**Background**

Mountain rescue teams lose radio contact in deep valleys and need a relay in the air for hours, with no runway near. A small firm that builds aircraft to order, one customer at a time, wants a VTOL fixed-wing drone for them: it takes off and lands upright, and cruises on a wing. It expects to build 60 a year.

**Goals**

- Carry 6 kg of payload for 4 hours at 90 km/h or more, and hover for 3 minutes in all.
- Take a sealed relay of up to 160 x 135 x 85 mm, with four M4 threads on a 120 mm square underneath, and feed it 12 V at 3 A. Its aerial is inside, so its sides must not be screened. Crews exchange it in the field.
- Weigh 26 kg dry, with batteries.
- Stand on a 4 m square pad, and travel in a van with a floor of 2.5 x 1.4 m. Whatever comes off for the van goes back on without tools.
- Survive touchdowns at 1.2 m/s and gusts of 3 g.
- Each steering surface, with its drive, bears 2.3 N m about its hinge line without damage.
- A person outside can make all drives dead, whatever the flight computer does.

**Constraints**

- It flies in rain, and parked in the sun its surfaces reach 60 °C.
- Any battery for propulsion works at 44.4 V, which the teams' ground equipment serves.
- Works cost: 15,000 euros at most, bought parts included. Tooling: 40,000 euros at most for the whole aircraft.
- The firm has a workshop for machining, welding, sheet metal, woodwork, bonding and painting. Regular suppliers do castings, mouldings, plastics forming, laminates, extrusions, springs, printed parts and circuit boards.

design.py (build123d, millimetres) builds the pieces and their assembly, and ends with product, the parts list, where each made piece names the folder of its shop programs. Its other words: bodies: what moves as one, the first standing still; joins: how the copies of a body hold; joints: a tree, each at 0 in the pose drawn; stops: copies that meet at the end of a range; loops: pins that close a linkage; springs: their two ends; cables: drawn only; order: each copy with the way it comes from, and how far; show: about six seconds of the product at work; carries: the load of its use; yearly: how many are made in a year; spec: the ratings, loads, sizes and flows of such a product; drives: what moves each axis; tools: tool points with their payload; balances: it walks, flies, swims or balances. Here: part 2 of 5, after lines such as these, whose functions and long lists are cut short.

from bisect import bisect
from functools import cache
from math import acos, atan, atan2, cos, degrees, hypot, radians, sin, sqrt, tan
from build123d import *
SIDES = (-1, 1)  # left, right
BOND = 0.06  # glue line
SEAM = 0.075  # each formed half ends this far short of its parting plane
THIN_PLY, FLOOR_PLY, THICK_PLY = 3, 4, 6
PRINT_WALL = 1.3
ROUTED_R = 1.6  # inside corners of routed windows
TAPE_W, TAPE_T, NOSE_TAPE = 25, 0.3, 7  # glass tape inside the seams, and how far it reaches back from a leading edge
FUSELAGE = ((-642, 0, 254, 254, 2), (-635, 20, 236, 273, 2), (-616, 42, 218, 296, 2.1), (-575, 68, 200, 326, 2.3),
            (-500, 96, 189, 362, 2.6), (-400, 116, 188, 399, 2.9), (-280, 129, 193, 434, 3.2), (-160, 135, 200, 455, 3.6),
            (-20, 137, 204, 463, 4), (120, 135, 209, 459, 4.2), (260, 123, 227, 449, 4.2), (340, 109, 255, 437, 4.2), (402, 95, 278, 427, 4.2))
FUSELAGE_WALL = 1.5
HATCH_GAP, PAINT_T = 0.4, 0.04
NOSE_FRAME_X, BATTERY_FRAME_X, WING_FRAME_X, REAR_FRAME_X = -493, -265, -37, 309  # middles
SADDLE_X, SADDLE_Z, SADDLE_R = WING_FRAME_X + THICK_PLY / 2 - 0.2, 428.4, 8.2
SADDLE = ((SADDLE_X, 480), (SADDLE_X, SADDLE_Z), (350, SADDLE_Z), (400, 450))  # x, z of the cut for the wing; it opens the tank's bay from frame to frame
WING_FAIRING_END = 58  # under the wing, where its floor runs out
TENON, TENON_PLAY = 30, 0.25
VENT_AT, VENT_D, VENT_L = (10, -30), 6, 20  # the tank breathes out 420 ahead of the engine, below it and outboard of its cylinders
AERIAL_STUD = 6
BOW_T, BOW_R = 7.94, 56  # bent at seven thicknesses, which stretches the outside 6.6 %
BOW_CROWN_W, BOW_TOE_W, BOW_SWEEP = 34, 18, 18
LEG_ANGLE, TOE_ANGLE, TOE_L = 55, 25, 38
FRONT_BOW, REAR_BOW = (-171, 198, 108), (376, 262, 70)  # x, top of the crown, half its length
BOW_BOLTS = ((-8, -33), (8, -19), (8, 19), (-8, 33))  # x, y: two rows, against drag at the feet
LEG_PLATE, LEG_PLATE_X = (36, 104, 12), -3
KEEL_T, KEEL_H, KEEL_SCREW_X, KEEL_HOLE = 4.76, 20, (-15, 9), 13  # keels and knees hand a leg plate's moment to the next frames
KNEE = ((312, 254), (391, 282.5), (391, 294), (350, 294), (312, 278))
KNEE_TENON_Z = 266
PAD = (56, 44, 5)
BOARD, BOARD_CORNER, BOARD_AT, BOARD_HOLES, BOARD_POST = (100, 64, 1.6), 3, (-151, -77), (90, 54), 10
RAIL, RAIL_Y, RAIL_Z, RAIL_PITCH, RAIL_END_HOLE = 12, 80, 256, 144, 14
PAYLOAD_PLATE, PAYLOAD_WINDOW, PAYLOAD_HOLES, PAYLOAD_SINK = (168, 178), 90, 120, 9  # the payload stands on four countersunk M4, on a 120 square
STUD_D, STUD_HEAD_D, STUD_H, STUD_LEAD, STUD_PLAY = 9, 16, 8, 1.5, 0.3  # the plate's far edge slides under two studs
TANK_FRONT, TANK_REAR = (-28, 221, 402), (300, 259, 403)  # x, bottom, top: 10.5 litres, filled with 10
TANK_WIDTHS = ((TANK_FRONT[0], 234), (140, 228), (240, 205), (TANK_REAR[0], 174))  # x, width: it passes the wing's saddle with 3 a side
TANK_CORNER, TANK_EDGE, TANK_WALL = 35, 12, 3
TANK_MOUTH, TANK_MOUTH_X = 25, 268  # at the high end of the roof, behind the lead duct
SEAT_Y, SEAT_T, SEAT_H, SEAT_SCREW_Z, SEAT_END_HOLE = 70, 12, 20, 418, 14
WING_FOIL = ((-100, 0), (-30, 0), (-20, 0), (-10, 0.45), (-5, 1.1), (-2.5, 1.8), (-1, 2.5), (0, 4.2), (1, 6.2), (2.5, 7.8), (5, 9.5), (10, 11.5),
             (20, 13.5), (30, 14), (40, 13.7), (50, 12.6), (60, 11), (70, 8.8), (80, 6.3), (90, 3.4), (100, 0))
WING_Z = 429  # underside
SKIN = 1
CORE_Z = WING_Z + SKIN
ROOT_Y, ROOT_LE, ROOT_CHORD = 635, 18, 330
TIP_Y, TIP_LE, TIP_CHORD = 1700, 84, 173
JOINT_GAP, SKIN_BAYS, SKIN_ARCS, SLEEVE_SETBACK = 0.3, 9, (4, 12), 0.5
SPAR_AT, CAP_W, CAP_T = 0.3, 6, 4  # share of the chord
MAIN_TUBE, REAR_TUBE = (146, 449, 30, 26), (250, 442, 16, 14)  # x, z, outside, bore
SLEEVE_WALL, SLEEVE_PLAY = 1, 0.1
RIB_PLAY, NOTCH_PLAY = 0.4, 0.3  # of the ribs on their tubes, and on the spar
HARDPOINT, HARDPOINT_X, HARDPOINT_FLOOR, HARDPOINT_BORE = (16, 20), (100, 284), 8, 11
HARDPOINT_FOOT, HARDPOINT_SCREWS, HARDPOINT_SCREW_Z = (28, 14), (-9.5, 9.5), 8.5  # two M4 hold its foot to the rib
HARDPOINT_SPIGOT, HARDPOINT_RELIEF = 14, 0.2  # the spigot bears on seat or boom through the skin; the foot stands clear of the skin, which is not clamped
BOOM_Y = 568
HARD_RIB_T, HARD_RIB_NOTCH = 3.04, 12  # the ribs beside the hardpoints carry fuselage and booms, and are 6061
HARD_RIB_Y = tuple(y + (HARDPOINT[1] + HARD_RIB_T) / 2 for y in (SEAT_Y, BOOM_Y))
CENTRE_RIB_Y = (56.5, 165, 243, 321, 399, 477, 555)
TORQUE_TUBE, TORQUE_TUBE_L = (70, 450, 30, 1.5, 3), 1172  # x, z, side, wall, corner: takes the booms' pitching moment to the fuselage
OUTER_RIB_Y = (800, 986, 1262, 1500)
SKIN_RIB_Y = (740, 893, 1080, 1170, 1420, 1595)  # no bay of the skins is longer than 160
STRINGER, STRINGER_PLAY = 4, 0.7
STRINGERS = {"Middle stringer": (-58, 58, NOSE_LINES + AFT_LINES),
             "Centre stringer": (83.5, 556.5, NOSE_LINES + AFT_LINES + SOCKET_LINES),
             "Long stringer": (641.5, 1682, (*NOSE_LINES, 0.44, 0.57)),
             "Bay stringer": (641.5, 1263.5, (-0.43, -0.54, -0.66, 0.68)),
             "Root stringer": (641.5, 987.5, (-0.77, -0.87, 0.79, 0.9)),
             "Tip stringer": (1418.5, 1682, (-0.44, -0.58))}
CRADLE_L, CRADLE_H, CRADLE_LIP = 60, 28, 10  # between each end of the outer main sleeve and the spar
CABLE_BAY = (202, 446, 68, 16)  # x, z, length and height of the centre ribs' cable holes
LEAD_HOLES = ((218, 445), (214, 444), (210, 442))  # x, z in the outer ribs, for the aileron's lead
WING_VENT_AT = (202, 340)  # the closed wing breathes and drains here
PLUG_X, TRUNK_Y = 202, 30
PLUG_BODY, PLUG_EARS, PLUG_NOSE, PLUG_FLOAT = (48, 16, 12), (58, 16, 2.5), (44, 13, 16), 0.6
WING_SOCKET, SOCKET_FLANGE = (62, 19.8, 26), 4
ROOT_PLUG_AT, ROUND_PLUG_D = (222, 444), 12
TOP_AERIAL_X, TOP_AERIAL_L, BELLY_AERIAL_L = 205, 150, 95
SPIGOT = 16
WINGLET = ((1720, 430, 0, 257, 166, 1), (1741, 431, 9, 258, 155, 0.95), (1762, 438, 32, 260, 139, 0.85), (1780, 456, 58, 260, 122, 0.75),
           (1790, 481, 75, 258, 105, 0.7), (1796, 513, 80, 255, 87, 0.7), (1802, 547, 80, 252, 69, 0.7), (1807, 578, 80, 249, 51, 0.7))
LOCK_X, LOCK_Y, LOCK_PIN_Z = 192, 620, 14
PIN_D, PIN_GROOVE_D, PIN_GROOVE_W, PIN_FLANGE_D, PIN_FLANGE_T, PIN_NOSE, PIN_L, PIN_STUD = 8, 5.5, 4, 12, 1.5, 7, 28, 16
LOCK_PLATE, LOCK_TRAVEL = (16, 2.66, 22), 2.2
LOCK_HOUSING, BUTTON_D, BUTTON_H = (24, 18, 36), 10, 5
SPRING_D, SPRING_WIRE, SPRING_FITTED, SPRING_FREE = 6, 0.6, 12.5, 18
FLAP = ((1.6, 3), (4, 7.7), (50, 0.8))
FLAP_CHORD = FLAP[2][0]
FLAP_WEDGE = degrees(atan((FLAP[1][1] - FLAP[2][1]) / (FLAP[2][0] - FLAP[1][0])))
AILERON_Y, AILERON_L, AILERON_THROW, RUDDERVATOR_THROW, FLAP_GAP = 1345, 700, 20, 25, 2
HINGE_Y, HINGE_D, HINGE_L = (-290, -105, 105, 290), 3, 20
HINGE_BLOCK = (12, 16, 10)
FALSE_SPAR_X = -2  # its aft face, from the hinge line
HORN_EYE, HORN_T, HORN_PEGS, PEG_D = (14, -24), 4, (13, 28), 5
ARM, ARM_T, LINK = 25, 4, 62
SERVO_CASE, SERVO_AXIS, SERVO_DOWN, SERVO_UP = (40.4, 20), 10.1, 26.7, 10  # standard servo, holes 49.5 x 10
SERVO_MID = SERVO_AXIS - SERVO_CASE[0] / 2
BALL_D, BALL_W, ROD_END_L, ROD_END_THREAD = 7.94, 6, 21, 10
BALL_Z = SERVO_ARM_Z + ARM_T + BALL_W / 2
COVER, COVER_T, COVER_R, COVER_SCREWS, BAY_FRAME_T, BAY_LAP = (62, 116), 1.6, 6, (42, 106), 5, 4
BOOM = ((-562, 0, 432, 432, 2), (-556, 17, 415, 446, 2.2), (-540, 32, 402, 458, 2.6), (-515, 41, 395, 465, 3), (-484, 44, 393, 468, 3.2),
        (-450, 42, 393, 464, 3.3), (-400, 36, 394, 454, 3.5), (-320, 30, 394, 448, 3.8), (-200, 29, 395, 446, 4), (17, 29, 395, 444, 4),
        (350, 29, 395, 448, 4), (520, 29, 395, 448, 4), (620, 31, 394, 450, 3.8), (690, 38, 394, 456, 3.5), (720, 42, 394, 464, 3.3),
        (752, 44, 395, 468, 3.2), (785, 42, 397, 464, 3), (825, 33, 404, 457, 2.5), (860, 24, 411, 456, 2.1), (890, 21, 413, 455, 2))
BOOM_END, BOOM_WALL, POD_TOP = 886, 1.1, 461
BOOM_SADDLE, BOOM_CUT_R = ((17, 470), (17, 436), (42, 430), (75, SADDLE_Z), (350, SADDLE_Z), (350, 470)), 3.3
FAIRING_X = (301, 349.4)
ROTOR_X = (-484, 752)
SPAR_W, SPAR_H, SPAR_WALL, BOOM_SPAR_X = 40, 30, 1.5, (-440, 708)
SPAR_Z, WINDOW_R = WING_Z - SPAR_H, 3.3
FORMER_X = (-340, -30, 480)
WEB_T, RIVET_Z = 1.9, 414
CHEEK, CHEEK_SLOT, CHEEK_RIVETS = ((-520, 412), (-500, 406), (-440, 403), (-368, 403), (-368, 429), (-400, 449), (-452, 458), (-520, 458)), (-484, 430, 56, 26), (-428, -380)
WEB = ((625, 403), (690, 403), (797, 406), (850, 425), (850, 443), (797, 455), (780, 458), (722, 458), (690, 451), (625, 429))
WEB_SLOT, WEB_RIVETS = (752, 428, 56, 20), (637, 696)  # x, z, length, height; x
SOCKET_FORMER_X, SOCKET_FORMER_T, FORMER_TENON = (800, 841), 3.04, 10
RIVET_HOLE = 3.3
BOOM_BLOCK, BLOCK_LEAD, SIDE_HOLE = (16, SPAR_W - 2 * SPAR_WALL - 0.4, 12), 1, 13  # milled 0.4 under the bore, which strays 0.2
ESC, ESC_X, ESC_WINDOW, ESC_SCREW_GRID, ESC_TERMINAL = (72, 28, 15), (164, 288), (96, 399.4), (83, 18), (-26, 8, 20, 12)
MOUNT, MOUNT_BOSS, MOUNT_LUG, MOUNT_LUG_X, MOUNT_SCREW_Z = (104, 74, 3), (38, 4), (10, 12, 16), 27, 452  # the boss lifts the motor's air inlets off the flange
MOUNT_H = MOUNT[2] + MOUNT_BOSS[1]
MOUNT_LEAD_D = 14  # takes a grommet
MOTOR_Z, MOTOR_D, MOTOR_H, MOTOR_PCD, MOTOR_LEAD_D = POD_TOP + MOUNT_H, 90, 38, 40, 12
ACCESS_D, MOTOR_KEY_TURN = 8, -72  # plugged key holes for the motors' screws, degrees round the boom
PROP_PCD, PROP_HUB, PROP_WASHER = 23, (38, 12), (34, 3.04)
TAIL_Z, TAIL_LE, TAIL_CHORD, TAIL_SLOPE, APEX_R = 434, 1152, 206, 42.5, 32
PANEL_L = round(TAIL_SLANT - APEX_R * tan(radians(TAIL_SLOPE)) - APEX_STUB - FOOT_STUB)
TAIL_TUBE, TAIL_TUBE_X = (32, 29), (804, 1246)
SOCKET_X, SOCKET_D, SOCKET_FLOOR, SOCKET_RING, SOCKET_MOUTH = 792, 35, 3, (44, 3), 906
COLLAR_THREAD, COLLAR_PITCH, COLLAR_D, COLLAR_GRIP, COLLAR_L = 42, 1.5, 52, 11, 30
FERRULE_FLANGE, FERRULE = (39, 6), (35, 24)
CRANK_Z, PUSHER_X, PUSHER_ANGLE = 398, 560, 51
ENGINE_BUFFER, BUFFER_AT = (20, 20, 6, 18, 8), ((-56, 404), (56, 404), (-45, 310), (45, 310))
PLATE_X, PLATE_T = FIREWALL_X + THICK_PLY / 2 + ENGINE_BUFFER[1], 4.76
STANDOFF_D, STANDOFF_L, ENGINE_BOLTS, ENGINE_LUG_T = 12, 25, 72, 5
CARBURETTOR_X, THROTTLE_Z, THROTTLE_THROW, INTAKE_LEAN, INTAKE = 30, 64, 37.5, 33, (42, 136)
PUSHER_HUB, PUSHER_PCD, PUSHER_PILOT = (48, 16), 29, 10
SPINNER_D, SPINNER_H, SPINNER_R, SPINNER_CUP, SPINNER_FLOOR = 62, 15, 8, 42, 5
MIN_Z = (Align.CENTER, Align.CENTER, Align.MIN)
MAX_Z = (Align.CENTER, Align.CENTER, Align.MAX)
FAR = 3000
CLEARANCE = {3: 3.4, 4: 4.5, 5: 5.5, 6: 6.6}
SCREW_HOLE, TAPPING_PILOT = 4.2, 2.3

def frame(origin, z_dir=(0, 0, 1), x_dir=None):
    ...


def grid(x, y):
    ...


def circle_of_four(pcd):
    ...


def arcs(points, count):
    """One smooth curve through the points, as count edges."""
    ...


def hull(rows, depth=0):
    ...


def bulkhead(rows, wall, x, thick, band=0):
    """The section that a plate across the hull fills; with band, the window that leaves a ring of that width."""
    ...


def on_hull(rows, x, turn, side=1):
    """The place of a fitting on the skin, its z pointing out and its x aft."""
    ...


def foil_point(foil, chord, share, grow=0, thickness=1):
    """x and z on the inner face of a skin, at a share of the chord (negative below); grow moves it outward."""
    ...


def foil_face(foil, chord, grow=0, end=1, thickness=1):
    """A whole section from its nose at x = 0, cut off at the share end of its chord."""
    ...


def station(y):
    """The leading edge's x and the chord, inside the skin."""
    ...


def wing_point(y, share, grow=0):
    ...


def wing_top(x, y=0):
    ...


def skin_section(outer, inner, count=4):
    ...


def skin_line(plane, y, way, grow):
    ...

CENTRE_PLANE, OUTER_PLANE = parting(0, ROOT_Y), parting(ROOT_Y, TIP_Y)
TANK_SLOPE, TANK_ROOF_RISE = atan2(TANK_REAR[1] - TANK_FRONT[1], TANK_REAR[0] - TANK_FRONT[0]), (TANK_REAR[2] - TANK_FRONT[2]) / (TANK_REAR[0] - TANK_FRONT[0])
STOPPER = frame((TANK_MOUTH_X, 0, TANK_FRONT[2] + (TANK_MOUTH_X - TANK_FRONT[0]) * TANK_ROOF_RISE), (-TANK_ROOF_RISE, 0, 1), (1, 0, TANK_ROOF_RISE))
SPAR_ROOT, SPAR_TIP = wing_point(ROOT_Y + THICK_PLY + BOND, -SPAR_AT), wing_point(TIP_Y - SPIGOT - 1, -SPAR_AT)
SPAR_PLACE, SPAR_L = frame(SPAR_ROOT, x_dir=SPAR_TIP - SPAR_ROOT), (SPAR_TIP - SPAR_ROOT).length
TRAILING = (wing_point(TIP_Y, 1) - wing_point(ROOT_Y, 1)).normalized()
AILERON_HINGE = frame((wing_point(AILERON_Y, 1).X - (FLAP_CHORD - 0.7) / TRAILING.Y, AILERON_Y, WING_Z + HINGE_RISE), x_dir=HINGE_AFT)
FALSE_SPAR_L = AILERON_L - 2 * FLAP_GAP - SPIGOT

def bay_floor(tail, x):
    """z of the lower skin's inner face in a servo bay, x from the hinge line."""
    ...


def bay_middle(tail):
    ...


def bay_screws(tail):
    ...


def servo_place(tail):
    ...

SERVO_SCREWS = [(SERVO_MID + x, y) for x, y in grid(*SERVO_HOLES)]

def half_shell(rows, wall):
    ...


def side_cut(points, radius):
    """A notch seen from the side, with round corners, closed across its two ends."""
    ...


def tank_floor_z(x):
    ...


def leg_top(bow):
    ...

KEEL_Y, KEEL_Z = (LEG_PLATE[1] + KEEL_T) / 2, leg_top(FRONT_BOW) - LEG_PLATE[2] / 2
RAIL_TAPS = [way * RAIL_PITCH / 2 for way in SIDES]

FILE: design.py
def make_payload_plate():
    """Lies on the rails, z = 0. Its two slots find the left rail's studs and stop on them; two screws hold it to the right rail"""
    slot, far_edge = STUD_D + STUD_PLAY, -RAIL_Y - RAIL / 2
    with BuildPart() as plate:
        with BuildSketch():
            with Locations((0, far_edge)):
                RectangleRounded(*PAYLOAD_PLATE, 2, align=(Align.CENTER, Align.MIN))
            RectangleRounded(PAYLOAD_WINDOW, PAYLOAD_WINDOW, 8, mode=Mode.SUBTRACT)
            with Locations(*[(x, -RAIL_Y) for x in RAIL_TAPS]):
                Circle(slot / 2, mode=Mode.SUBTRACT)
                Polygon((-slot / 2, 0), (-slot / 2 - 3, -RAIL / 2), (slot / 2 + 3, -RAIL / 2), (slot / 2, 0), align=None, mode=Mode.SUBTRACT)
            with Locations(*[(x, RAIL_Y) for x in RAIL_TAPS]):
                Circle(CLEARANCE[4] / 2, mode=Mode.SUBTRACT)
        extrude(amount=FLOOR_PLY)
        with Locations(*[frame((x, y, 0), (0, 0, -1)) for x, y in grid(PAYLOAD_HOLES, PAYLOAD_HOLES)]):
            CounterSinkHole(CLEARANCE[4] / 2, PAYLOAD_SINK / 2, counter_sink_angle=90)
    return plate.part


STUD_NECK = FLOOR_PLY + STUD_PLAY


def make_payload_stud():
    """Its head is coned below, and leads the plate in."""
    bore, head = CLEARANCE[4] / 2, STUD_HEAD_D / 2
    return turned((bore, 0), (STUD_D / 2, 0), (STUD_D / 2, STUD_NECK), (head - STUD_LEAD, STUD_NECK), (head, STUD_NECK + STUD_LEAD), (head, STUD_H), (bore, STUD_H))


def make_leg_plate():
    """The frame stands on it at x = 0; a keel or knee is screwed to each end."""
    with BuildPart() as plate:
        with Locations((LEG_PLATE_X, 0, 0)):
            Box(*LEG_PLATE, align=MIN_Z)
        with Locations(*[(x, y, LEG_PLATE[2]) for x, y in BOW_BOLTS]):
            Hole(2.5, LEG_PLATE[2])
        with Locations(*[frame((x, side * LEG_PLATE[1] / 2, LEG_PLATE[2] / 2), (0, side, 0)) for x in KEEL_SCREW_X for side in SIDES]):
            Hole(2.5, KEEL_HOLE)
    return plate.part


def keel(outline, tenons, bow):
    """A plate along the fuselage, screwed to a leg plate's end. tenons: x of the frame's near face, z"""
    with BuildPart() as plate:
        with BuildSketch(Plane.XZ):
            Polygon(*outline, align=None)
            with Locations(*tenons):
                Rectangle(2 * THICK_PLY - 1, LEG_PLATE[2])
            with Locations(*[(bow[0] + x, leg_top(bow) - LEG_PLATE[2] / 2) for x in KEEL_SCREW_X]):
                Circle(2.6, mode=Mode.SUBTRACT)
        extrude(amount=KEEL_T / 2, both=True)
    return plate.part


def make_keel():
    front, rear, top = BATTERY_FRAME_X + THICK_PLY / 2, WING_FRAME_X - THICK_PLY / 2, leg_top(FRONT_BOW)
    return keel([(front, top - KEEL_H), (rear, top - KEEL_H), (rear, top), (front, top)], [(front, KEEL_Z), (rear, KEEL_Z)], FRONT_BOW)


def make_knee():
    return keel(KNEE, [(KNEE[0][0], KNEE_TENON_Z)], REAR_BOW)


def bow_lengths(bow):
    """Half the crown, a leg and a toe: the straights between the bends."""
    mid_r, knee_z = BOW_R + BOW_T / 2, TOE_L * sin(radians(TOE_ANGLE)) + BOW_T / 2 * cos(radians(TOE_ANGLE))
    shoulder, knee = (mid_r * tan(radians(a / 2)) for a in (LEG_ANGLE, LEG_ANGLE - TOE_ANGLE))
    return bow[2] - shoulder, (bow[1] - BOW_T / 2 - knee_z) / sin(radians(LEG_ANGLE)) - shoulder - knee, TOE_L - knee


def landing_bow(bow):
    crown, leg, toe = bow_lengths(bow)
    mid_r, knee_angle = BOW_R + BOW_T / 2, LEG_ANGLE - TOE_ANGLE
    crown_end = Pos(0, crown, bow[1] - BOW_T / 2)
    leg_start = crown_end * Pos(0, 0, -mid_r) * Rot(-LEG_ANGLE, 0, 0) * Pos(0, 0, mid_r)
    leg_end = leg_start * Pos(BOW_SWEEP, leg, 0)
    toe_start = leg_end * Pos(0, 0, mid_r) * Rot(knee_angle, 0, 0) * Pos(0, 0, -mid_r)
    with BuildPart() as half:
        with Locations(crown_end):
            Box(BOW_CROWN_W, crown, BOW_T, align=(Align.CENTER, Align.MAX, Align.CENTER))
        for start, width, way, angle in ((crown_end, BOW_CROWN_W, -1, LEG_ANGLE), (leg_end, BOW_TOE_W, 1, knee_angle)):
            with BuildSketch(Plane(start * Rot(90, 0, 0))):
                Rectangle(width, BOW_T)
            revolve(axis=Axis((start * Pos(0, 0, way * mid_r)).position, (way, 0, 0)), revolution_arc=angle)
        with BuildSketch(Plane(leg_start)):
            Polygon((-BOW_CROWN_W / 2, 0), (BOW_CROWN_W / 2, 0), (BOW_SWEEP + BOW_TOE_W / 2, leg), (BOW_SWEEP - BOW_TOE_W / 2, leg), align=None)
        with BuildSketch(Plane(toe_start)):
            Rectangle(BOW_TOE_W, toe - BOW_TOE_W / 2, align=(Align.CENTER, Align.MIN))
            with Locations((0, toe - BOW_TOE_W / 2)):
                Circle(BOW_TOE_W / 2)
        extrude(amount=BOW_T / 2, both=True)
        mirror(about=Plane.XZ)
        with Locations(*[(x, y, bow[1]) for x, y in BOW_BOLTS]):
            Hole(CLEARANCE[5] / 2, BOW_T)
    return half.part


def make_front_bow():
    return landing_bow(FRONT_BOW)


def make_rear_bow():
    return landing_bow(REAR_BOW)


def tank_section(x, grow=0, drop=0):
    k = min(bisect(TANK_WIDTHS, (x, FAR)), len(TANK_WIDTHS) - 1)
    (x0, w0), (x1, w1) = TANK_WIDTHS[k - 1:k + 1]
    width, bottom, top = w0 + (w1 - w0) * (x - x0) / (x1 - x0), tank_floor_z(x), TANK_FRONT[2] + (x - TANK_FRONT[0]) * TANK_ROOF_RISE
    with BuildSketch(Plane.YZ.offset(x)) as section:
        with Locations((0, (bottom - drop + top) / 2)):
            RectangleRounded(width + 2 * grow, top - bottom + drop + 2 * grow, TANK_CORNER + grow)
    return section.sketch


def tank_body(depth=0):
    with BuildPart() as body:
        loft([tank_section(min(max(x, TANK_FRONT[0] + depth), TANK_REAR[0] - depth), -depth) for x, _ in TANK_WIDTHS], ruled=True)
        fillet(body.edges().group_by(Axis.X)[0] + body.edges().group_by(Axis.X)[-1], TANK_EDGE - depth)
    return body.part


def make_fuel_tank():
    with BuildPart() as tank:
        add(tank_body())
        add(tank_body(TANK_WALL), mode=Mode.SUBTRACT)
        with Locations(STOPPER):
            Hole(TANK_MOUTH / 2, 2 * TANK_WALL)
    return tank.part


def make_foam_pad():
    with BuildPart() as pad:
        with BuildSketch():
            RectangleRounded(*PAD[:2], 4)
        extrude(amount=PAD[2])
    return pad.part


def make_interface_board():
    with BuildPart() as board:
        with BuildSketch():
            RectangleRounded(*BOARD[:2], BOARD_CORNER)
            with Locations(*grid(*BOARD_HOLES)):
                Circle(1.6, mode=Mode.SUBTRACT)
        extrude(amount=BOARD[2])
    return board.part


# ---------------------------------------------------------------- engine mount

ENGINE_SCREWS = [(y, CRANK_Z + z) for y, z in grid(ENGINE_BOLTS, ENGINE_BOLTS)]
THROTTLE_SCREWS = [(LINK - x, CRANK_Z + THROTTLE_Z + y) for x, y in SERVO_SCREWS]


def make_engine_plate():
    servo_y, servo_z = LINK - SERVO_MID, CRANK_Z + THROTTLE_Z
    with BuildPart() as plate:
        with BuildSketch(Plane.YZ.offset(PLATE_X)):
            with BuildLine():
                FilletPolyline((-58, 298), (58, 298), (58, 322), (47, 340), (47, 380), (68, 396), (68, 440), (servo_y + 33, 444), (servo_y + 33, servo_z + 17),
                               (servo_y - 33, servo_z + 17), (servo_y - 33, 446), (-46, 446), (-68, 412), (-68, 396), (-47, 380), (-47, 340), (-58, 322), close=True, radius=4)
            make_face()
            with Locations((0, 369)):  # the ignition box stands in this window
                RectangleRounded(58, 112, 6, mode=Mode.SUBTRACT)
            with Locations((servo_y, servo_z)):
                Rectangle(SERVO_CASE[0] + 0.5, SERVO_CASE[1] + 0.5, mode=Mode.SUBTRACT)
            for spots, d in ((BUFFER_AT, CLEARANCE[6]), (ENGINE_SCREWS, CLEARANCE[5]), (THROTTLE_SCREWS, 3)):
                with Locations(*spots):
                    Circle(d / 2, mode=Mode.SUBTRACT)
        extrude(amount=PLATE_T)
    return plate.part


def make_engine_standoff():
    with BuildPart() as standoff:
        Cylinder(STANDOFF_D / 2, STANDOFF_L, align=MIN_Z)
        chamfer(standoff.edges().filter_by(GeomType.CIRCLE), 0.5)
        Hole(2.5)  # M5 through
    return standoff.part


def make_spinner_plate():
    with BuildPart() as plate:
        Cylinder(SPINNER_D / 2, SPINNER_H, align=MIN_Z)
        fillet(plate.edges().group_by(Axis.Z)[-1], SPINNER_R)
        with Locations((0, 0, SPINNER_H)):
            CounterBoreHole(PUSHER_PILOT / 2 + 0.05, SPINNER_CUP / 2, SPINNER_H - SPINNER_FLOOR)
        with Locations(*circle_of_four(PUSHER_PCD)):
            Hole(CLEARANCE[5] / 2)
    return plate.part


# ---------------------------------------------------------------- wing

def wing_skin(plane, inner_y, outer_y, way):
    """The upper (way 1) or lower skin of a panel, drawn in its parting plane."""
    ys = [inner_y + (outer_y - inner_y) * k / SKIN_BAYS for k in range(SKIN_BAYS + 1)]
    with BuildPart() as skin:
        add(Solid.make_loft([skin_section(skin_line(plane, y, way, SKIN), skin_line(plane, y, way, 0), SKIN_ARCS[way > 0]) for y in ys], ruled=True))
        split(bisect_by=Plane.XY.offset(way * SEAM), keep=Keep.TOP if way > 0 else Keep.BOTTOM)
    return skin.part


def in_plane(plane, place):
    return plane.location.inverse() * place


def on_wing(x, y):
    """The place of a fitting on the centre wing's upper skin."""
    rise = wing_top(x + 0.5) - wing_top(x - 0.5)
    return frame((x, y, wing_top(x)), (-rise, 0, 1), (1, 0, rise)) * Pos(0, 0, SKIN)


WING_SCREWS = [(x, side * y) for x in HARDPOINT_X for y in (SEAT_Y, BOOM_Y) for side in SIDES]
TOP_AERIAL = on_wing(TOP_AERIAL_X, 0)
UPPER_SKIN_HOLES = [(Pos(x, y, wing_top(x)), HARDPOINT_BORE + 0.5) for x, y in WING_SCREWS] + [(TOP_AERIAL, AERIAL_STUD + 0.1)]
WING_VENTS = [(WING_VENT_AT[0], side * WING_VENT_AT[1]) for side in SIDES]
LOWER_SKIN_HOLES = [(frame((x, y, WING_Z), (0, 0, -1)), d) for spots, d in ((WING_SCREWS, HARDPOINT_SPIGOT + 0.5), ([(LOCK_X, side * LOCK_Y) for side in SIDES], BUTTON_D + 1), (WING_VENTS, VENT_D + 0.1))
                    for x, y in spots]
PLUG_Y = [side * y for y in (BOOM_Y, TRUNK_Y) for side in SIDES]
LOWER_SKIN_WINDOWS = [(PLUG_X, y, WING_SOCKET[0] + 0.6, WING_SOCKET[1] + 0.6, ROUTED_R) for y in PLUG_Y]


def centre_skin(way, holes, windows=()):
    with BuildPart() as skin:
        add(wing_skin(CENTRE_PLANE, -ROOT_Y + JOINT_GAP, ROOT_Y - JOINT_GAP, way))
        for place, d in holes:
            with Locations(in_plane(CENTRE_PLANE, place)):
                Cylinder(d / 2, 12, mode=Mode.SUBTRACT)
        for x, y, length, width, radius in windows:
            with BuildSketch(Plane(in_plane(CENTRE_PLANE, Pos(x, y, WING_Z)))):
                RectangleRounded(length, width, radius)
            extrude(amount=3, both=True, mode=Mode.SUBTRACT)
    return skin.part


def make_centre_upper_skin():
    return centre_skin(1, UPPER_SKIN_HOLES)


def make_centre_lower_skin():
    return centre_skin(-1, LOWER_SKIN_HOLES, LOWER_SKIN_WINDOWS)


def outer_skin_cuts(way):
    """x, y, length, width and corner of the aileron's notch and the servo's window, from the hinge line."""
    notch = (FLAP_CHORD - 0.3, 20, 2 * FLAP_CHORD, AILERON_L + 2 * FLAP_GAP + 40, ROUTED_R)
    return [notch] if way > 0 else [notch, (bay_middle(False), 0, COVER[0] + 0.6, COVER[1] + 0.6, COVER_R + 0.4)]


def outer_skin(way, side):
    with BuildPart() as skin:
        add(wing_skin(OUTER_PLANE, ROOT_Y + JOINT_GAP, TIP_Y - JOINT_GAP, way))
        for x, y, length, width, radius in outer_skin_cuts(way):
            with BuildSketch(Plane(in_plane(OUTER_PLANE, AILERON_HINGE))):
                with Locations((x, y)):
                    RectangleRounded(length, width, radius)
            extrude(amount=20, both=True, mode=Mode.SUBTRACT)
        if side < 0:
            mirror(about=Plane.XZ, mode=Mode.REPLACE)
    return skin.part


def make_left_upper_skin():
    return outer_skin(1, -1)


def make_right_upper_skin():
    return outer_skin(1, 1)


def make_left_lower_skin():
    return outer_skin(-1, -1)


def make_right_lower_skin():
    return outer_skin(-1, 1)


def nose_tape(foil, ends):
    """Glass tape in epoxy round the inside of a leading edge. ends: y, x and z of the nose, chord"""
    def section(y, x, z, chord):
        lines = [[foil_point(foil, chord, k * abs(k) / 36 * NOSE_TAPE / chord, -depth) for k in range(-6, 7)] for depth in (BOND, BOND + TAPE_T)]
        return skin_section(*[[Vector(x + u, y, z + v) for u, v in line] for line in lines])

    with BuildPart() as tape:
        add(Solid.make_loft([section(*end) for end in ends], ruled=True))
    return tape.part


def wing_tape(*ys):
    return nose_tape(WING_FOIL, [(y, station(y)[0], CORE_Z, station(y)[1]) for y in ys])


def sleeve_d(tube):
    return tube[2] + 2 * SLEEVE_WALL


def wing_rib(y, thick, holes, slots=(), crossed=True, end=None, notch=None):
    """A rib about its middle at y. holes: x, z, d; slots: x, z, length, height; crossed: cut back for the nose tape and notched for the stringers and the spar, halfway or that deep."""
    nose, chord = station(abs(y) + thick / 2)
    spar = wing_point(y, SPAR_AT)
    with BuildPart() as rib:
        with BuildSketch(Plane.XZ):
            with Locations((nose, CORE_Z)):
                add(foil_face(WING_FOIL, chord, -BOND, (end - nose) / chord if end else 0.96))
            if crossed:
                with Locations((nose, CORE_Z)):
                    Rectangle(2 * NOSE_TAPE + 2, FAR, mode=Mode.SUBTRACT)
                with Locations((spar.X, spar.Z - notch if notch else (spar.Z + CORE_Z) / 2)):
                    Rectangle(CAP_W + NOTCH_PLAY, 50, align=(Align.CENTER, Align.MIN), mode=Mode.SUBTRACT)
                with Locations((spar.X, CORE_Z)):
                    Rectangle(CAP_W + NOTCH_PLAY, 2 * (CAP_T + BOND), mode=Mode.SUBTRACT)
            for share in [share for start, stop, shares in STRINGERS.values() if start < y < stop for share in shares]:
                at, under = (wing_point(y + thick / 2, share, grow) for grow in (0, -1))
                with Locations(Location((at.X, at.Z), degrees(atan2(under.Z - at.Z, under.X - at.X)))):
                    Rectangle(2 * (STRINGER + 3 * BOND), STRINGER + STRINGER_PLAY, mode=Mode.SUBTRACT)
            if y < ROOT_Y and crossed:
                with Locations(TORQUE_TUBE[:2]):
                    RectangleRounded(TORQUE_TUBE[2] + RIB_PLAY, TORQUE_TUBE[2] + RIB_PLAY, TORQUE_TUBE[4] + RIB_PLAY / 2, mode=Mode.SUBTRACT)
            for x, z, d in holes:
                with Locations((x, z)):
                    Circle(d / 2, mode=Mode.SUBTRACT)
            for x, z, length, height in slots:
                with Locations((x, z)):
                    SlotOverall(length, height, mode=Mode.SUBTRACT)
        extrude(amount=thick / 2, both=True)
    return rib.part


SLEEVE_HOLES = [(*tube[:2], sleeve_d(tube) + RIB_PLAY) for tube in (MAIN_TUBE, REAR_TUBE)]
ROOT_PLUG_HOLE = (*ROOT_PLUG_AT, ROUND_PLUG_D + 0.1)


def false_spar_x(y):
    """x of the front face of the aileron's false spar."""
    return (AILERON_HINGE * Pos(FALSE_SPAR_X - THIN_PLY, 0, 0)).position.X + (y - AILERON_Y) * TRAILING.X / TRAILING.Y - 0.1


def make_centre_rib():
    return wing_rib(CENTRE_RIB_Y[1], THIN_PLY, SLEEVE_HOLES, [CABLE_BAY])


def make_hardpoint_rib():
    screws = [(at + x, CORE_Z + HARDPOINT_SCREW_Z, SCREW_HOLE) for at in HARDPOINT_X for x in HARDPOINT_SCREWS]
    return wing_rib(HARD_RIB_Y[0], HARD_RIB_T, SLEEVE_HOLES + screws, [CABLE_BAY], notch=HARD_RIB_NOTCH)


def make_end_rib():
    return wing_rib(ROOT_Y - THICK_PLY / 2, THICK_PLY, SLEEVE_HOLES + [ROOT_PLUG_HOLE, (LOCK_X, CORE_Z + LOCK_PIN_Z, PIN_FLANGE_D + 0.5)], [(72, 450, 56, 22)], crossed=False)


def make_root_rib():
    return wing_rib(ROOT_Y + THICK_PLY / 2, THICK_PLY, SLEEVE_HOLES + [ROOT_PLUG_HOLE, (LOCK_X, CORE_Z + LOCK_PIN_Z, 6.2)], [(72, 450, 56, 22)], crossed=False)


def make_sleeve_rib():
    return wing_rib(OUTER_RIB_Y[0], THIN_PLY, SLEEVE_HOLES[:1], [(80, 449, 52, 20), (LEAD_HOLES[0][0] - 16, LEAD_HOLES[0][1] + 1, 56, 16)])


def make_stop_rib():
    return wing_rib(OUTER_RIB_Y[1], THIN_PLY, [], [(86, 448, 48, 18), (LEAD_HOLES[1][0] - 16, LEAD_HOLES[1][1], 48, 12)])


def make_servo_rib():
    return wing_rib(OUTER_RIB_Y[2], THIN_PLY, [(*LEAD_HOLES[2], 9)], [(98, 445, 40, 14), (166, 445, 46, 14)], end=false_spar_x(OUTER_RIB_Y[2] + THIN_PLY / 2))


def make_outer_rib():
    return wing_rib(OUTER_RIB_Y[3], THIN_PLY, [], [(106, 444, 32, 11), (165, 442, 38, 9)], end=false_spar_x(OUTER_RIB_Y[3] + THIN_PLY / 2))


def make_guide_rib():
    """With the root rib it holds both sleeves parallel."""
    return wing_rib(SKIN_RIB_Y[0], THIN_PLY, SLEEVE_HOLES, [(76, 449, 52, 20), (202, 446, 56, 16)])


def make_middle_rib():
    return wing_rib(SKIN_RIB_Y[1], THIN_PLY, SLEEVE_HOLES[:1], [(84, 448, 48, 18), (202, 445, 52, 14)])


def aileron_rib(y, *slots):
    return wing_rib(y, THIN_PLY, [], slots, end=false_spar_x(y + THIN_PLY / 2))


def make_notch_rib():
    return aileron_rib(SKIN_RIB_Y[2], (90, 447, 46, 17), (184, 444, 72, 13))


def make_hinge_rib():
    return aileron_rib(SKIN_RIB_Y[3], (94, 446, 42, 16), (182, 443, 70, 11))


def make_bay_rib():
    return aileron_rib(SKIN_RIB_Y[4], (103, 444, 34, 12), (165, 443, 42, 11))


def make_tip_rib():
    return aileron_rib(SKIN_RIB_Y[5], (111, 443, 26, 10), (162, 442, 32, 9))

def spar_web(length, heights, ribs, holes, hard_ribs=()):
    """The shear web between the caps, along x from 0, the wing's inner floor at z = 0; slotted from below for the ribs."""
    depth = lambda x: heights[0] + (heights[1] - heights[0]) * x / length
    with BuildPart() as web:
        with BuildSketch(Plane.XZ):
            Polygon((0, CAP_T + BOND), (length, CAP_T + BOND), (length, heights[1] - CAP_T - BOND), (0, heights[0] - CAP_T - BOND), align=None)
            for x, top in [(x, depth(x) / 2) for x in ribs] + [(x, depth(x) - HARD_RIB_NOTCH + BOND) for x in hard_ribs]:
                with Locations((x, 0)):
                    Rectangle(THIN_PLY + NOTCH_PLAY, 2 * (top + BOND), mode=Mode.SUBTRACT)
            for x in holes:
                with Locations((x, depth(x) / 2)):
                    Circle(depth(x) / 5, mode=Mode.SUBTRACT)
        extrude(amount=CAP_W / 2, both=True)
    return web.part


CENTRE_SPAR_L = 2 * (ROOT_Y - THICK_PLY - BOND)
SPAR_HEIGHTS = [wing_point(p.Y, SPAR_AT).Z - CORE_Z - BOND for p in (Vector(), SPAR_ROOT, SPAR_TIP)]


def between(ys):
    """The middles of the bays that are long enough for a lightening hole."""
    return [(a + b) / 2 for a, b in zip(sorted(ys), sorted(ys)[1:]) if b - a > 50]


def make_centre_spar_web():
    ribs, hard_ribs = ([CENTRE_SPAR_L / 2 + side * y for y in ys for side in SIDES] for ys in (CENTRE_RIB_Y, HARD_RIB_Y))
    return spar_web(CENTRE_SPAR_L, SPAR_HEIGHTS[:1] * 2, ribs, between(ribs + hard_ribs), hard_ribs)


def make_outer_spar_web():
    ribs = [(y - SPAR_ROOT.Y) * SPAR_L / (SPAR_TIP.Y - SPAR_ROOT.Y) for y in OUTER_RIB_Y + SKIN_RIB_Y]
    return spar_web(SPAR_L, SPAR_HEIGHTS[1:], ribs, between([x for x in ribs if x >= ribs[1]] + [SPAR_L]))


def stringer(name):
    """Along x; its face on the skin is z = 0."""
    start, end, _ = STRINGERS[name]
    with BuildPart() as strip:
        Box(end - start, STRINGER, STRINGER, align=(Align.MIN, Align.CENTER, Align.MIN))
    return strip.part


def make_middle_stringer():
    return stringer("Middle stringer")


def make_centre_stringer():
    return stringer("Centre stringer")


def make_long_stringer():
    return stringer("Long stringer")


def make_bay_stringer():
    return stringer("Bay stringer")


def make_root_stringer():
    return stringer("Root stringer")


def make_tip_stringer():
    return stringer("Tip stringer")


CRADLE_Y = (SPAR_ROOT.Y + 1, OUTER_RIB_Y[1] - THIN_PLY - CRADLE_L)


def cradle(y):
    """Hands the sleeve's load to the spar's web; the sleeve's axis is z, outboard from y."""
    web = lambda at: wing_point(at, -SPAR_AT).X + CAP_W / 2 + BOND / 2 - MAIN_TUBE[0]
    with BuildPart() as block:
        with BuildSketch(Plane.XZ):
            Polygon((web(y), 0), (-CRADLE_LIP, 0), (-CRADLE_LIP, CRADLE_L), (web(y + CRADLE_L), CRADLE_L), align=None)
        extrude(amount=CRADLE_H / 2, both=True)
        Cylinder(sleeve_d(MAIN_TUBE) / 2 + BOND / 2, CRADLE_L, align=MIN_Z, mode=Mode.SUBTRACT)
    return block.part


def make_inner_cradle():
    return cradle(CRADLE_Y[0])


def make_outer_cradle():
    return cradle(CRADLE_Y[1])


def make_hinge_block():
    """Bonded to the front of a false spar, x = 0; takes the shank of a hinge."""
    with BuildPart() as block:
        Box(*HINGE_BLOCK, align=(Align.MAX, Align.CENTER, Align.CENTER))
        with Locations(frame((0, 0, 0), (1, 0, 0))):
            Hole(HINGE_D / 2 + 0.05)
    return block.part


def false_spar(length, low, highs):
    """Closes the wing or the tail ahead of a control surface and takes its hinges; along x, the hinge line at z = 0."""
    with BuildPart() as spar:
        with BuildSketch(Plane.XZ):
            Polygon((-length / 2, low), (length / 2, low), (length / 2, highs[1]), (-length / 2, highs[0]), align=None)
            with Locations(*[(y, 0) for y in HINGE_Y]):
                Circle(HINGE_D / 2 + 0.05, mode=Mode.SUBTRACT)
        extrude(amount=THIN_PLY / 2, both=True)
    return spar.part


def make_aileron_spar():
    ends = [(AILERON_HINGE * Pos(FALSE_SPAR_X, way * FALSE_SPAR_L / 2, 0)).position for way in SIDES]
    return false_spar(FALSE_SPAR_L, bay_floor(False, 0) + BOND / 2, [wing_top(p.X, p.Y) - p.Z - BOND / 2 for p in ends])


def hardpoint_top(x):
    """Height at its middle, and slope, of a block under the upper skin."""
    front, rear = (wing_top(x + way * HARDPOINT[0] / 2) - CORE_Z - BOND for way in SIDES)
    return round((front + rear) / 2 - 0.05, 1), round(degrees(atan((rear - front) / HARDPOINT[0])), 1)


def hardpoint(x):
    """The lower skin's inner face is z = 0. Its foot is tapped through, for a rib on either side"""
    height, slope = hardpoint_top(x)
    with BuildPart() as block:
        with Locations((0, 0, HARDPOINT_RELIEF)):
            Box(*HARDPOINT, 2 * height, align=MIN_Z)
            Box(HARDPOINT_FOOT[0], HARDPOINT[1], HARDPOINT_FOOT[1], align=MIN_Z)
            Cylinder(HARDPOINT_SPIGOT / 2, HARDPOINT_RELIEF + SKIN, align=MAX_Z)
        split(bisect_by=Plane(Pos(0, 0, height) * Rot(0, -slope, 0)), keep=Keep.BOTTOM)
        Hole(CLEARANCE[6] / 2)
        with Locations((0, 0, HARDPOINT_FLOOR)):
            Cylinder(HARDPOINT_BORE / 2, height, align=MIN_Z, mode=Mode.SUBTRACT)
        with Locations(*[frame((at, 0, HARDPOINT_SCREW_Z), (0, 1, 0)) for at in HARDPOINT_SCREWS]):
            Hole(2)
    return block.part


def make_front_hardpoint():
    return hardpoint(HARDPOINT_X[0])


def make_rear_hardpoint():
    return hardpoint(HARDPOINT_X[1])


def winglet(side):
    def section(y, z, roll, trailing, chord, thickness, grow, end=1, shift=(0, 0)):
        plane = Plane(Pos(trailing - chord, y, z) * Rot(90 + roll, 0, 0))
        return (plane * Pos(*shift) * foil_face(WING_FOIL, chord, grow, end, thickness)).outer_wire()

    def room(y, z, roll, trailing, chord, thickness):
        return section(y, z, roll, trailing - 8, chord - 12, (thickness * chord - 2 * PRINT_WALL / 0.14) / (chord - 12), 0, 0.66, (0, PRINT_WALL))

    straight = [(y, CORE_Z, 0, sum(station(TIP_Y)), station(TIP_Y)[1], 1) for y in (TIP_Y - SPIGOT, TIP_Y)]
    with BuildPart() as hollow:
        add(Solid.make_loft([room(*row) for row in (straight[1], *WINGLET)]))
        split(bisect_by=Plane.XY.offset(WINGLET[-2][1]), keep=Keep.BOTTOM)
    with BuildPart() as spigot:
        add(Solid.make_loft([section(*row, -BOND, 0.66) for row in straight], ruled=True))
        add(Solid.make_loft([section(*row, -BOND - 2 * PRINT_WALL, 0.6) for row in straight], ruled=True), mode=Mode.SUBTRACT)
    with BuildPart() as tip:
        add(Solid.make_loft([section(*row, SKIN) for row in (straight[1], *WINGLET)]))
        add(hollow.part, mode=Mode.SUBTRACT)
        add(spigot.part)
        if side < 0:
            mirror(about=Plane.XZ, mode=Mode.REPLACE)
    return tip.part


def make_left_winglet():
    return winglet(-1)


def make_right_winglet():
    return winglet(1)


def make_boom_fairing():
    """Carries the boom's back on over the wing's trailing edge."""
    back = arcs(skin_line(Plane.XY, 0, 1, SKIN + BOND), 4)[-1]
    front, rear = back @ 0, back @ 1
    corners = [rear, (FAIRING_X[1], 0, rear.Z), (FAIRING_X[1], 0, 2 * POD_TOP), (front.X, 0, 2 * POD_TOP), front]
    with BuildPart() as fairing:
        extrude(Plane.YZ.offset(FAIRING_X[1]) * bulkhead(BOOM, 0, FAIRING_X[1], 0), amount=FAIRING_X[1] - FAIRING_X[0], dir=(-1, 0, 0))
        extrude(Face(Wire([back, *Wire.make_polygon(corners, close=False).edges()])), amount=BOOM_Y, both=True, mode=Mode.INTERSECT)
    return fairing.part


def wing_body(grow):
    """The centre wing as a solid, that much larger than its skin."""
    nose, chord = station(0)
    with BuildPart() as body:
        with BuildSketch(Plane.XZ):
            with Locations((nose, CORE_Z)):
                add(foil_face(WING_FOIL, chord, SKIN + grow))
        extrude(amount=ROOT_Y, both=True)
    return body.part


def make_wing_fairing():
    """The fuselage's back from the wing frame to the wing, which it is bonded to and comes off with; its floor is the lead duct's lid"""
    front, top = SADDLE_X + HATCH_GAP, SADDLE[0][1]
    outline = side_cut(((front, top), (front, WING_Z), (WING_FAIRING_END, WING_Z)), SADDLE_R - HATCH_GAP)
    with BuildPart() as hollow:
        add(hull(FUSELAGE, FUSELAGE_WALL))
        split(bisect_by=Plane.XY.offset(WING_Z + PRINT_WALL), keep=Keep.TOP)
        split(bisect_by=Plane.YZ.offset(WING_FAIRING_END), keep=Keep.BOTTOM)
        add(wing_body(BOND + PRINT_WALL), mode=Mode.SUBTRACT)
    with BuildPart() as fairing:
        with BuildSketch(Plane.XZ):
            add(outline)
            Polygon((front, top), (WING_FAIRING_END, WING_Z), (WING_FAIRING_END, top), align=None)
        extrude(amount=-FAR)
        with Locations((front, 0, WING_Z)):  # the floor runs on to the frame, over the duct's seal
            Box(2 * SADDLE_R, SEAT_Y, PRINT_WALL, align=Align.MIN)
        add(hull(FUSELAGE), mode=Mode.INTERSECT)
        add(wing_body(BOND), mode=Mode.SUBTRACT)
        add(hollow.part, mode=Mode.SUBTRACT)
        mirror(about=Plane.XZ)
    return fairing.part


# ---------------------------------------------------------------- wing lock

PIN_GROOVE_AT = ROOT_Y - LOCK_Y


def make_lock_pin():
    """The flange's back on z = 0, the nose toward +z."""
    a, b = PIN_GROOVE_AT - PIN_GROOVE_W / 2, PIN_GROOVE_AT + PIN_GROOVE_W / 2
    with BuildPart() as pin:
        with BuildSketch(Plane.XZ):
            Polygon((0, -PIN_STUD), (2.3, -PIN_STUD), (3, 0.7 - PIN_STUD), (3, 0), (PIN_FLANGE_D / 2, 0), (PIN_FLANGE_D / 2, PIN_FLANGE_T), (PIN_D / 2, PIN_FLANGE_T),
                    (PIN_D / 2, a), (PIN_GROOVE_D / 2, a), (PIN_GROOVE_D / 2, b), (PIN_D / 2, b), (PIN_D / 2, PIN_L - PIN_NOSE), (1.5, PIN_L), (0, PIN_L), align=None)
        revolve(axis=Axis.Z)
    return pin.part


def make_lock_plate():
    """Its shoulders stand on the lower skin, z = 0; the top of its eye lies in the pin's groove."""
    width, thick, height = LOCK_PLATE
    eye = PIN_D + 0.6
    with BuildPart() as plate:
        with BuildSketch(Plane.XZ):
            Rectangle(width, height, align=(Align.CENTER, Align.MIN))
            Rectangle(3.4, height + 5, align=(Align.CENTER, Align.MIN))  # guides the spring
            Rectangle(6, 2 * (BUTTON_H - 1.5))  # takes the button
            with Locations((0, LOCK_PIN_Z + PIN_GROOVE_D / 2 + 0.1 - (eye + 1) / 2)):
                SlotOverall(eye + 1, eye, rotation=90, mode=Mode.SUBTRACT)
        extrude(amount=thick / 2, both=True)
    return plate.part


def make_lock_button():
    with BuildPart() as button:
        Cylinder(BUTTON_D / 2, BUTTON_H, align=MAX_Z)
        fillet(button.edges().group_by(Axis.Z)[0], 1.2)
        Box(6.1, LOCK_PLATE[1] + 0.1, BUTTON_H - 1.4, align=MAX_Z, mode=Mode.SUBTRACT)
    return button.part


def make_lock_housing():
    with BuildPart() as housing:
        with BuildSketch():
            RectangleRounded(*LOCK_HOUSING[:2], 2)
        extrude(amount=LOCK_HOUSING[2])
        Box(LOCK_PLATE[0] + 0.5, LOCK_PLATE[1] + 0.5, LOCK_PLATE[2] + LOCK_TRAVEL, align=MIN_Z, mode=Mode.SUBTRACT)
        Cylinder(SPRING_D / 2 + 0.3, LOCK_PLATE[2] + SPRING_FITTED, align=MIN_Z, mode=Mode.SUBTRACT)
        Cylinder(BUTTON_D / 2 + 0.4, LOCK_TRAVEL + 0.5, align=MIN_Z, mode=Mode.SUBTRACT)
        with Locations(*[frame((0, way * LOCK_HOUSING[1] / 2, LOCK_PIN_Z), (0, way, 0)) for way in SIDES]):
            CounterSinkHole(PIN_D / 2 + 0.2, PIN_D / 2 + 1.2, counter_sink_angle=90)
    return housing.part


def make_lock_spring():
    return tube(SPRING_D, SPRING_D - 2 * SPRING_WIRE, SPRING_FITTED)


# ---------------------------------------------------------------- control surfaces and servo bays

def flap_face(x):
    """z of a control surface's lower face."""
    return -FLAP[1][1] + (x - FLAP[1][0]) * tan(radians(FLAP_WEDGE))


HORN_Y = -(BALL_W + HORN_T) / 2
RUDDERVATOR_L = PANEL_L - 2 * FLAP_GAP
FLAP_OUTLINE = [(x, -z) for x, z in FLAP] + list(FLAP[::-1])


def control_surface(length):
    with BuildPart() as surface:
        with BuildSketch(Plane.XZ):
            Polygon(*FLAP_OUTLINE, align=None)
        extrude(amount=length / 2, both=True)
        with Locations(*[frame((FLAP[0][0], y, 0), (-1, 0, 0)) for y in HINGE_Y]):
            Hole(HINGE_D / 2 + 0.05, HINGE_L)
        with Locations(*[(x, HORN_Y, 0) for x in HORN_PEGS]):
            Hole(PEG_D / 2 + 0.05)
    return surface.part


def make_aileron():
    return control_surface(AILERON_L)


def make_ruddervator():
    return control_surface(RUDDERVATOR_L)


def make_horn():
    a, b, (x, z) = HORN_PEGS[0] - 6, HORN_PEGS[1] + 6, HORN_EYE
    with BuildPart() as horn:
        with BuildSketch(Plane.XZ.offset(-HORN_Y)):
            Polygon((a, flap_face(a)), (x - 4.5, z), (x + 3.5, z - 2.8), (b, flap_face(b) - 1.5), (b, flap_face(b)), align=None)
            with Locations(HORN_EYE):
                Circle(4.5)
                Circle(1.6, mode=Mode.SUBTRACT)
        extrude(amount=HORN_T / 2, both=True)
        with BuildSketch(Plane.XZ.offset(-HORN_Y)):
            Polygon((a, flap_face(a)), (a, flap_face(a) - 1.5), (b, flap_face(b) - 1.5), (b, flap_face(b)), align=None)
        extrude(amount=7, both=True)
        for peg in HORN_PEGS:
            with Locations((peg, HORN_Y, flap_face(peg) - 0.6)):
                Cylinder(PEG_D / 2, -1.8 * flap_face(peg), align=MIN_Z)
    return horn.part


def bay_layer(tail, length, width, low, high, corner):
    """A rounded plate that follows the lower skin of a servo bay, from low to high above its inner face."""
    middle = bay_middle(tail)
    xs = [middle + k * (length / 2 + 1) / 3 for k in range(-3, 4)]
    with BuildPart() as layer:
        with BuildSketch(Plane.XZ):
            with BuildLine():
                for rise in (low, high):
                    points = [(x, bay_floor(tail, x) + rise) for x in xs]
                    Spline(points) if tail else Line(points[0], points[-1])
                for x in (xs[0], xs[-1]):
                    Line((x, bay_floor(tail, x) + low), (x, bay_floor(tail, x) + high))
            make_face()
        extrude(amount=width, both=True)
        with BuildSketch():
            with Locations((middle, 0)):
                RectangleRounded(length, width, corner)
        extrude(amount=30, both=True, mode=Mode.INTERSECT)
    return layer.part


def servo_cover(tail):
    """The servo is screwed to its two posts and comes out with it."""
    servo = servo_place(tail)
    with BuildPart() as cover:
        add(bay_layer(tail, *COVER, -COVER_T, 0, COVER_R))
        for way in SIDES:
            x = bay_middle(tail) + way * (SERVO_CASE[0] / 2 + 4.3)
            floor = bay_floor(tail, x) - COVER_T / 2
            with Locations((x, -BALL_Z - 4.5, floor)):
                Box(8, 9, servo.position.Z + SERVO_CASE[1] / 2 - 1 - floor, align=MIN_Z)
        with Locations(*[servo * Pos(x, y) for x, y in SERVO_SCREWS]):
            Hole(1.15, 9)
        with Locations((servo.position.X, -(BALL_W + ARM_T) / 2, 0)):  # the arm swings in this slot
            Box(28, ARM_T + 3, 60, mode=Mode.SUBTRACT)
        with Locations(*bay_screws(tail)):
            Cylinder(1.2, 8, mode=Mode.SUBTRACT)
    return cover.part


def servo_frame(tail):
    with BuildPart() as ring:
        add(bay_layer(tail, COVER[0] + 2 * BAY_LAP, COVER[1] + 2 * BAY_LAP, BOND / 2, BAY_FRAME_T, COVER_R))
        with Locations((bay_middle(tail), 0, 0)):
            Box(COVER[0] - 3, COVER_SCREWS[1] - 9, 60, mode=Mode.SUBTRACT)
        with Locations(*bay_screws(tail)):
            Cylinder(0.85, 20, mode=Mode.SUBTRACT)
    return ring.part


def make_wing_servo_cover():
    return servo_cover(False)


def make_tail_servo_cover():
    return servo_cover(True)


def make_wing_servo_frame():
    return servo_frame(False)


def make_tail_servo_frame():
    return servo_frame(True)


# ---------------------------------------------------------------- booms

def esc_notch(x):
    return [(x - ESC_WINDOW[0] / 2, 380), (x - ESC_WINDOW[0] / 2, ESC_WINDOW[1]), (x + ESC_WINDOW[0] / 2, ESC_WINDOW[1]), (x + ESC_WINDOW[0] / 2, 380)]


BOOM_CUTS = [BOOM_SADDLE] + [esc_notch(x) for x in ESC_X]
ESC_SCREWS = [(at + x, y) for at in ESC_X for x, y in grid(*ESC_SCREW_GRID)]
ACCESS_HOLES = [(rotor + x, MOTOR_KEY_TURN) for rotor in ROTOR_X for x, y in circle_of_four(MOTOR_PCD) if y > 0]


@cache
def make_right_boom_half():
    with BuildPart() as half:
        add(half_shell(BOOM, BOOM_WALL))
        split(bisect_by=Plane.YZ.offset(BOOM_END - SEAM), keep=Keep.BOTTOM)
        split(bisect_by=Plane.XY.offset(POD_TOP - 2 * SEAM), keep=Keep.BOTTOM)
        for cut in BOOM_CUTS:
            extrude(Plane.XZ * side_cut(cut, BOOM_CUT_R), amount=FAR, both=True, mode=Mode.SUBTRACT)
        with Locations(*[on_hull(BOOM, *at) for at in ACCESS_HOLES]):
            Cylinder(ACCESS_D / 2, 8, mode=Mode.SUBTRACT)
    return half.part


def make_left_boom_half():
    with BuildPart() as half:
        mirror(make_right_boom_half(), about=Plane.XZ)
    return half.part


BLOCK_TOP = WING_Z - SPAR_WALL
BLOCK_SCREW_Z = BLOCK_TOP - BOOM_BLOCK[2] / 2
MOUNT_SCREWS = [(rotor + way * MOUNT_LUG_X, MOUNT_SCREW_Z) for rotor in ROTOR_X for way in SIDES]
BLOCK_SCREWS = [(x, BLOCK_SCREW_Z) for x in HARDPOINT_X]
RIVETS = [(x, RIVET_Z) for x in CHEEK_RIVETS + WEB_RIVETS]
ESC_WINDOWS = [(x, 0, ESC[0] + 1, ESC[1] + 1, WINDOW_R) for x in ESC_X]
PLUG_WINDOW = (PLUG_X, 0, PLUG_BODY[0] + 0.2, PLUG_BODY[1] + 0.2, WINDOW_R)


def make_boom_spar():
    """Rectangular tube; its top lies against the wing. The speed controllers go in from below, the plug from above."""
    with BuildPart() as spar:
        with BuildSketch(Plane.YZ.offset(BOOM_SPAR_X[0])):
            with Locations((0, SPAR_Z + SPAR_H / 2)):
                RectangleRounded(SPAR_W, SPAR_H, SPAR_WALL)
                Rectangle(SPAR_W - 2 * SPAR_WALL, SPAR_H - 2 * SPAR_WALL, mode=Mode.SUBTRACT)
        extrude(amount=BOOM_SPAR_X[1] - BOOM_SPAR_X[0])
        for z, windows in ((SPAR_Z, ESC_WINDOWS), (WING_Z, [PLUG_WINDOW])):
            with BuildSketch(Plane.XY.offset(z)):
                for x, y, *size in windows:
                    with Locations((x, y)):
                        RectangleRounded(*size)
            extrude(amount=2 * SPAR_WALL, both=True, mode=Mode.SUBTRACT)
        with Locations(*[(x, 0, WING_Z) for x in HARDPOINT_X]):
            Hole(CLEARANCE[6] / 2, 2 * SPAR_WALL)
        with Locations(*[frame((x, y, SPAR_Z), (0, 0, -1)) for x, y in ESC_SCREWS]):
            Hole(TAPPING_PILOT / 2, 2 * SPAR_WALL)
        for spots, d in ((BLOCK_SCREWS, SCREW_HOLE), (RIVETS, RIVET_HOLE)):
            with Locations(*[frame((x, SPAR_W / 2, z), (0, 1, 0)) for x, z in spots]):
                Hole(d / 2, SPAR_W)
    return spar.part


def cheek(outline, slot, screws, rivets, formers=()):
    with BuildPart() as plate:
        with BuildSketch(Plane.XZ):
            Polygon(*outline, align=None)
            with Locations(slot[:2]):
                SlotOverall(*slot[2:], mode=Mode.SUBTRACT)
            for x in formers:
                with Locations((x, TAIL_Z)):
                    Rectangle(SOCKET_FORMER_T + TENON_PLAY, FORMER_TENON + TENON_PLAY, mode=Mode.SUBTRACT)
            for spots, d in ((screws, SCREW_HOLE), (rivets, RIVET_HOLE)):
                with Locations(*spots):
                    Circle(d / 2, mode=Mode.SUBTRACT)
        extrude(amount=WEB_T / 2, both=True)
    return plate.part


def make_boom_cheek():
    return cheek(CHEEK, CHEEK_SLOT, MOUNT_SCREWS[:2], RIVETS[:2])


def make_boom_web():
    return cheek(WEB, WEB_SLOT, MOUNT_SCREWS[2:], RIVETS[2:], SOCKET_FORMER_X)


def boom_former(x):
    """Sits astride the spar and carries the fairing."""
    with BuildPart() as former:
        with BuildSketch(Plane.YZ.offset(x)):
            add(bulkhead(BOOM, BOOM_WALL, x, THIN_PLY))
            with Locations((0, WING_Z)):
                Rectangle(SPAR_W + 0.1, FAR, align=(Align.CENTER, Align.MAX), mode=Mode.SUBTRACT)
            with Locations((0, SPAR_Z + 2 * THIN_PLY)):
                Rectangle(FAR, FAR, align=(Align.CENTER, Align.MAX), mode=Mode.SUBTRACT)
        extrude(amount=THIN_PLY / 2, both=True)
    return former.part


def make_front_former():
    return boom_former(FORMER_X[0])


def make_middle_former():
    return boom_former(FORMER_X[1])


def make_rear_former():
    return boom_former(FORMER_X[2])


def socket_former(x):
    """A ring round the tail's socket; it stands between the webs, with a tenon through each."""
    with BuildPart() as former:
        with BuildSketch(Plane.YZ.offset(x)):
            add(bulkhead(BOOM, BOOM_WALL, x, SOCKET_FORMER_T))
            with Locations((0, TAIL_Z)):
                with GridLocations(SPAR_W + 50, FORMER_TENON + 50, 2, 2):
                    Rectangle(50, 50, mode=Mode.SUBTRACT)
                Circle(SOCKET_D / 2 + 0.05, mode=Mode.SUBTRACT)
        extrude(amount=SOCKET_FORMER_T / 2, both=True)
    return former.part


def make_web_former():
    return socket_former(SOCKET_FORMER_X[0])


def make_socket_former():
    return socket_former(SOCKET_FORMER_X[1])


def make_boom_block():
    """Bonded in the spar, under its top wall (z = 0), and screwed to both side walls: takes one M6 screw from above. Its chamfers lead it in and clear the tube's corners."""
    with BuildPart() as block:
        Box(*BOOM_BLOCK, align=MAX_Z)
        chamfer(block.faces().filter_by(Axis.Y).edges(), BLOCK_LEAD)
        Hole(3)
        with Locations(*[frame((0, side * BOOM_BLOCK[1] / 2, BLOCK_SCREW_Z - BLOCK_TOP), (0, side, 0)) for side in SIDES]):
            Hole(2, SIDE_HOLE)
    return block.part


def make_motor_plate():
    """Its flange lies on the pod (z = 0), its four lugs stand between the cheeks; four M4 on a 40 circle for the motor."""
    with BuildPart() as plate:
        with BuildSketch():
            SlotOverall(*MOUNT[:2])
        extrude(amount=MOUNT[2])
        with BuildSketch():
            RectangleRounded(MOUNT_BOSS[0], MOUNT_BOSS[0], MOUNT_BOSS[1])
        extrude(amount=MOUNT_H)
        with Locations(*grid(2 * MOUNT_LUG_X, SPAR_W - MOUNT_LUG[1])):
            Box(*MOUNT_LUG, align=MAX_Z)
        with Locations(*circle_of_four(MOTOR_PCD)):
            Hole(CLEARANCE[4] / 2)
        with Locations(*[(way * MOUNT_LUG_X, 0) for way in SIDES]):
            Hole(MOUNT_LEAD_D / 2)  # for the motor's leads, fore or aft
        with Locations(*[frame((x, y, MOUNT_SCREW_Z - POD_TOP), (0, y, 0)) for x, y in grid(2 * MOUNT_LUG_X, SPAR_W)]):
            Hole(2, MOUNT_LUG[1])
    return plate.part


def make_propeller_washer():
    with BuildPart() as washer:
        Cylinder(PROP_WASHER[0] / 2, PROP_WASHER[1], align=MIN_Z)
        Hole(5.1)
        with Locations(*circle_of_four(PROP_PCD)):
            Hole(CLEARANCE[4] / 2)
    return washer.part


def turned(*points):
    """A piece turned about z from its outline in radius and z."""
    with BuildPart() as piece:
        with BuildSketch(Plane.XZ):
            Polygon(*points, align=None)
        revolve(axis=Axis.Z)
    return piece.part


SOCKET_L, SOCKET_NECK, SOCKET_BORE = SOCKET_MOUTH - SOCKET_X, BOOM_END - SOCKET_X, TAIL_TUBE[0] + 0.1
SOCKET_RELIEF = (COLLAR_THREAD - 2.4, 3)


def make_tube_socket():
    """Bonded in the boom's end; its nose carries the collar's thread, M42 x 1.5."""
    ring, (relief_d, relief_w), thread = SOCKET_NECK + SOCKET_RING[1], SOCKET_RELIEF, COLLAR_THREAD / 2
    return turned((ROUND_PLUG_D / 2 + 0.05, 0), (SOCKET_D / 2 - 0.5, 0), (SOCKET_D / 2, 0.5), (SOCKET_D / 2, SOCKET_NECK), (SOCKET_RING[0] / 2, SOCKET_NECK), (SOCKET_RING[0] / 2, ring),
                  (relief_d / 2, ring), (relief_d / 2, ring + relief_w), (thread, ring + relief_w), (thread, SOCKET_L - 1), (thread - 1, SOCKET_L), (SOCKET_BORE / 2 + 1, SOCKET_L),
                  (SOCKET_BORE / 2, SOCKET_L - 1), (SOCKET_BORE / 2, SOCKET_FLOOR), (ROUND_PLUG_D / 2 + 0.05, SOCKET_FLOOR))


def make_tube_ferrule():
    (flange_d, flange_t), (d, length), bore = FERRULE_FLANGE, FERRULE, SOCKET_BORE / 2
    return turned((bore, 0), (flange_d / 2, 0), (flange_d / 2, flange_t), (d / 2, flange_t), (d / 2, length - 0.5), (d / 2 - 0.5, length), (bore, length))
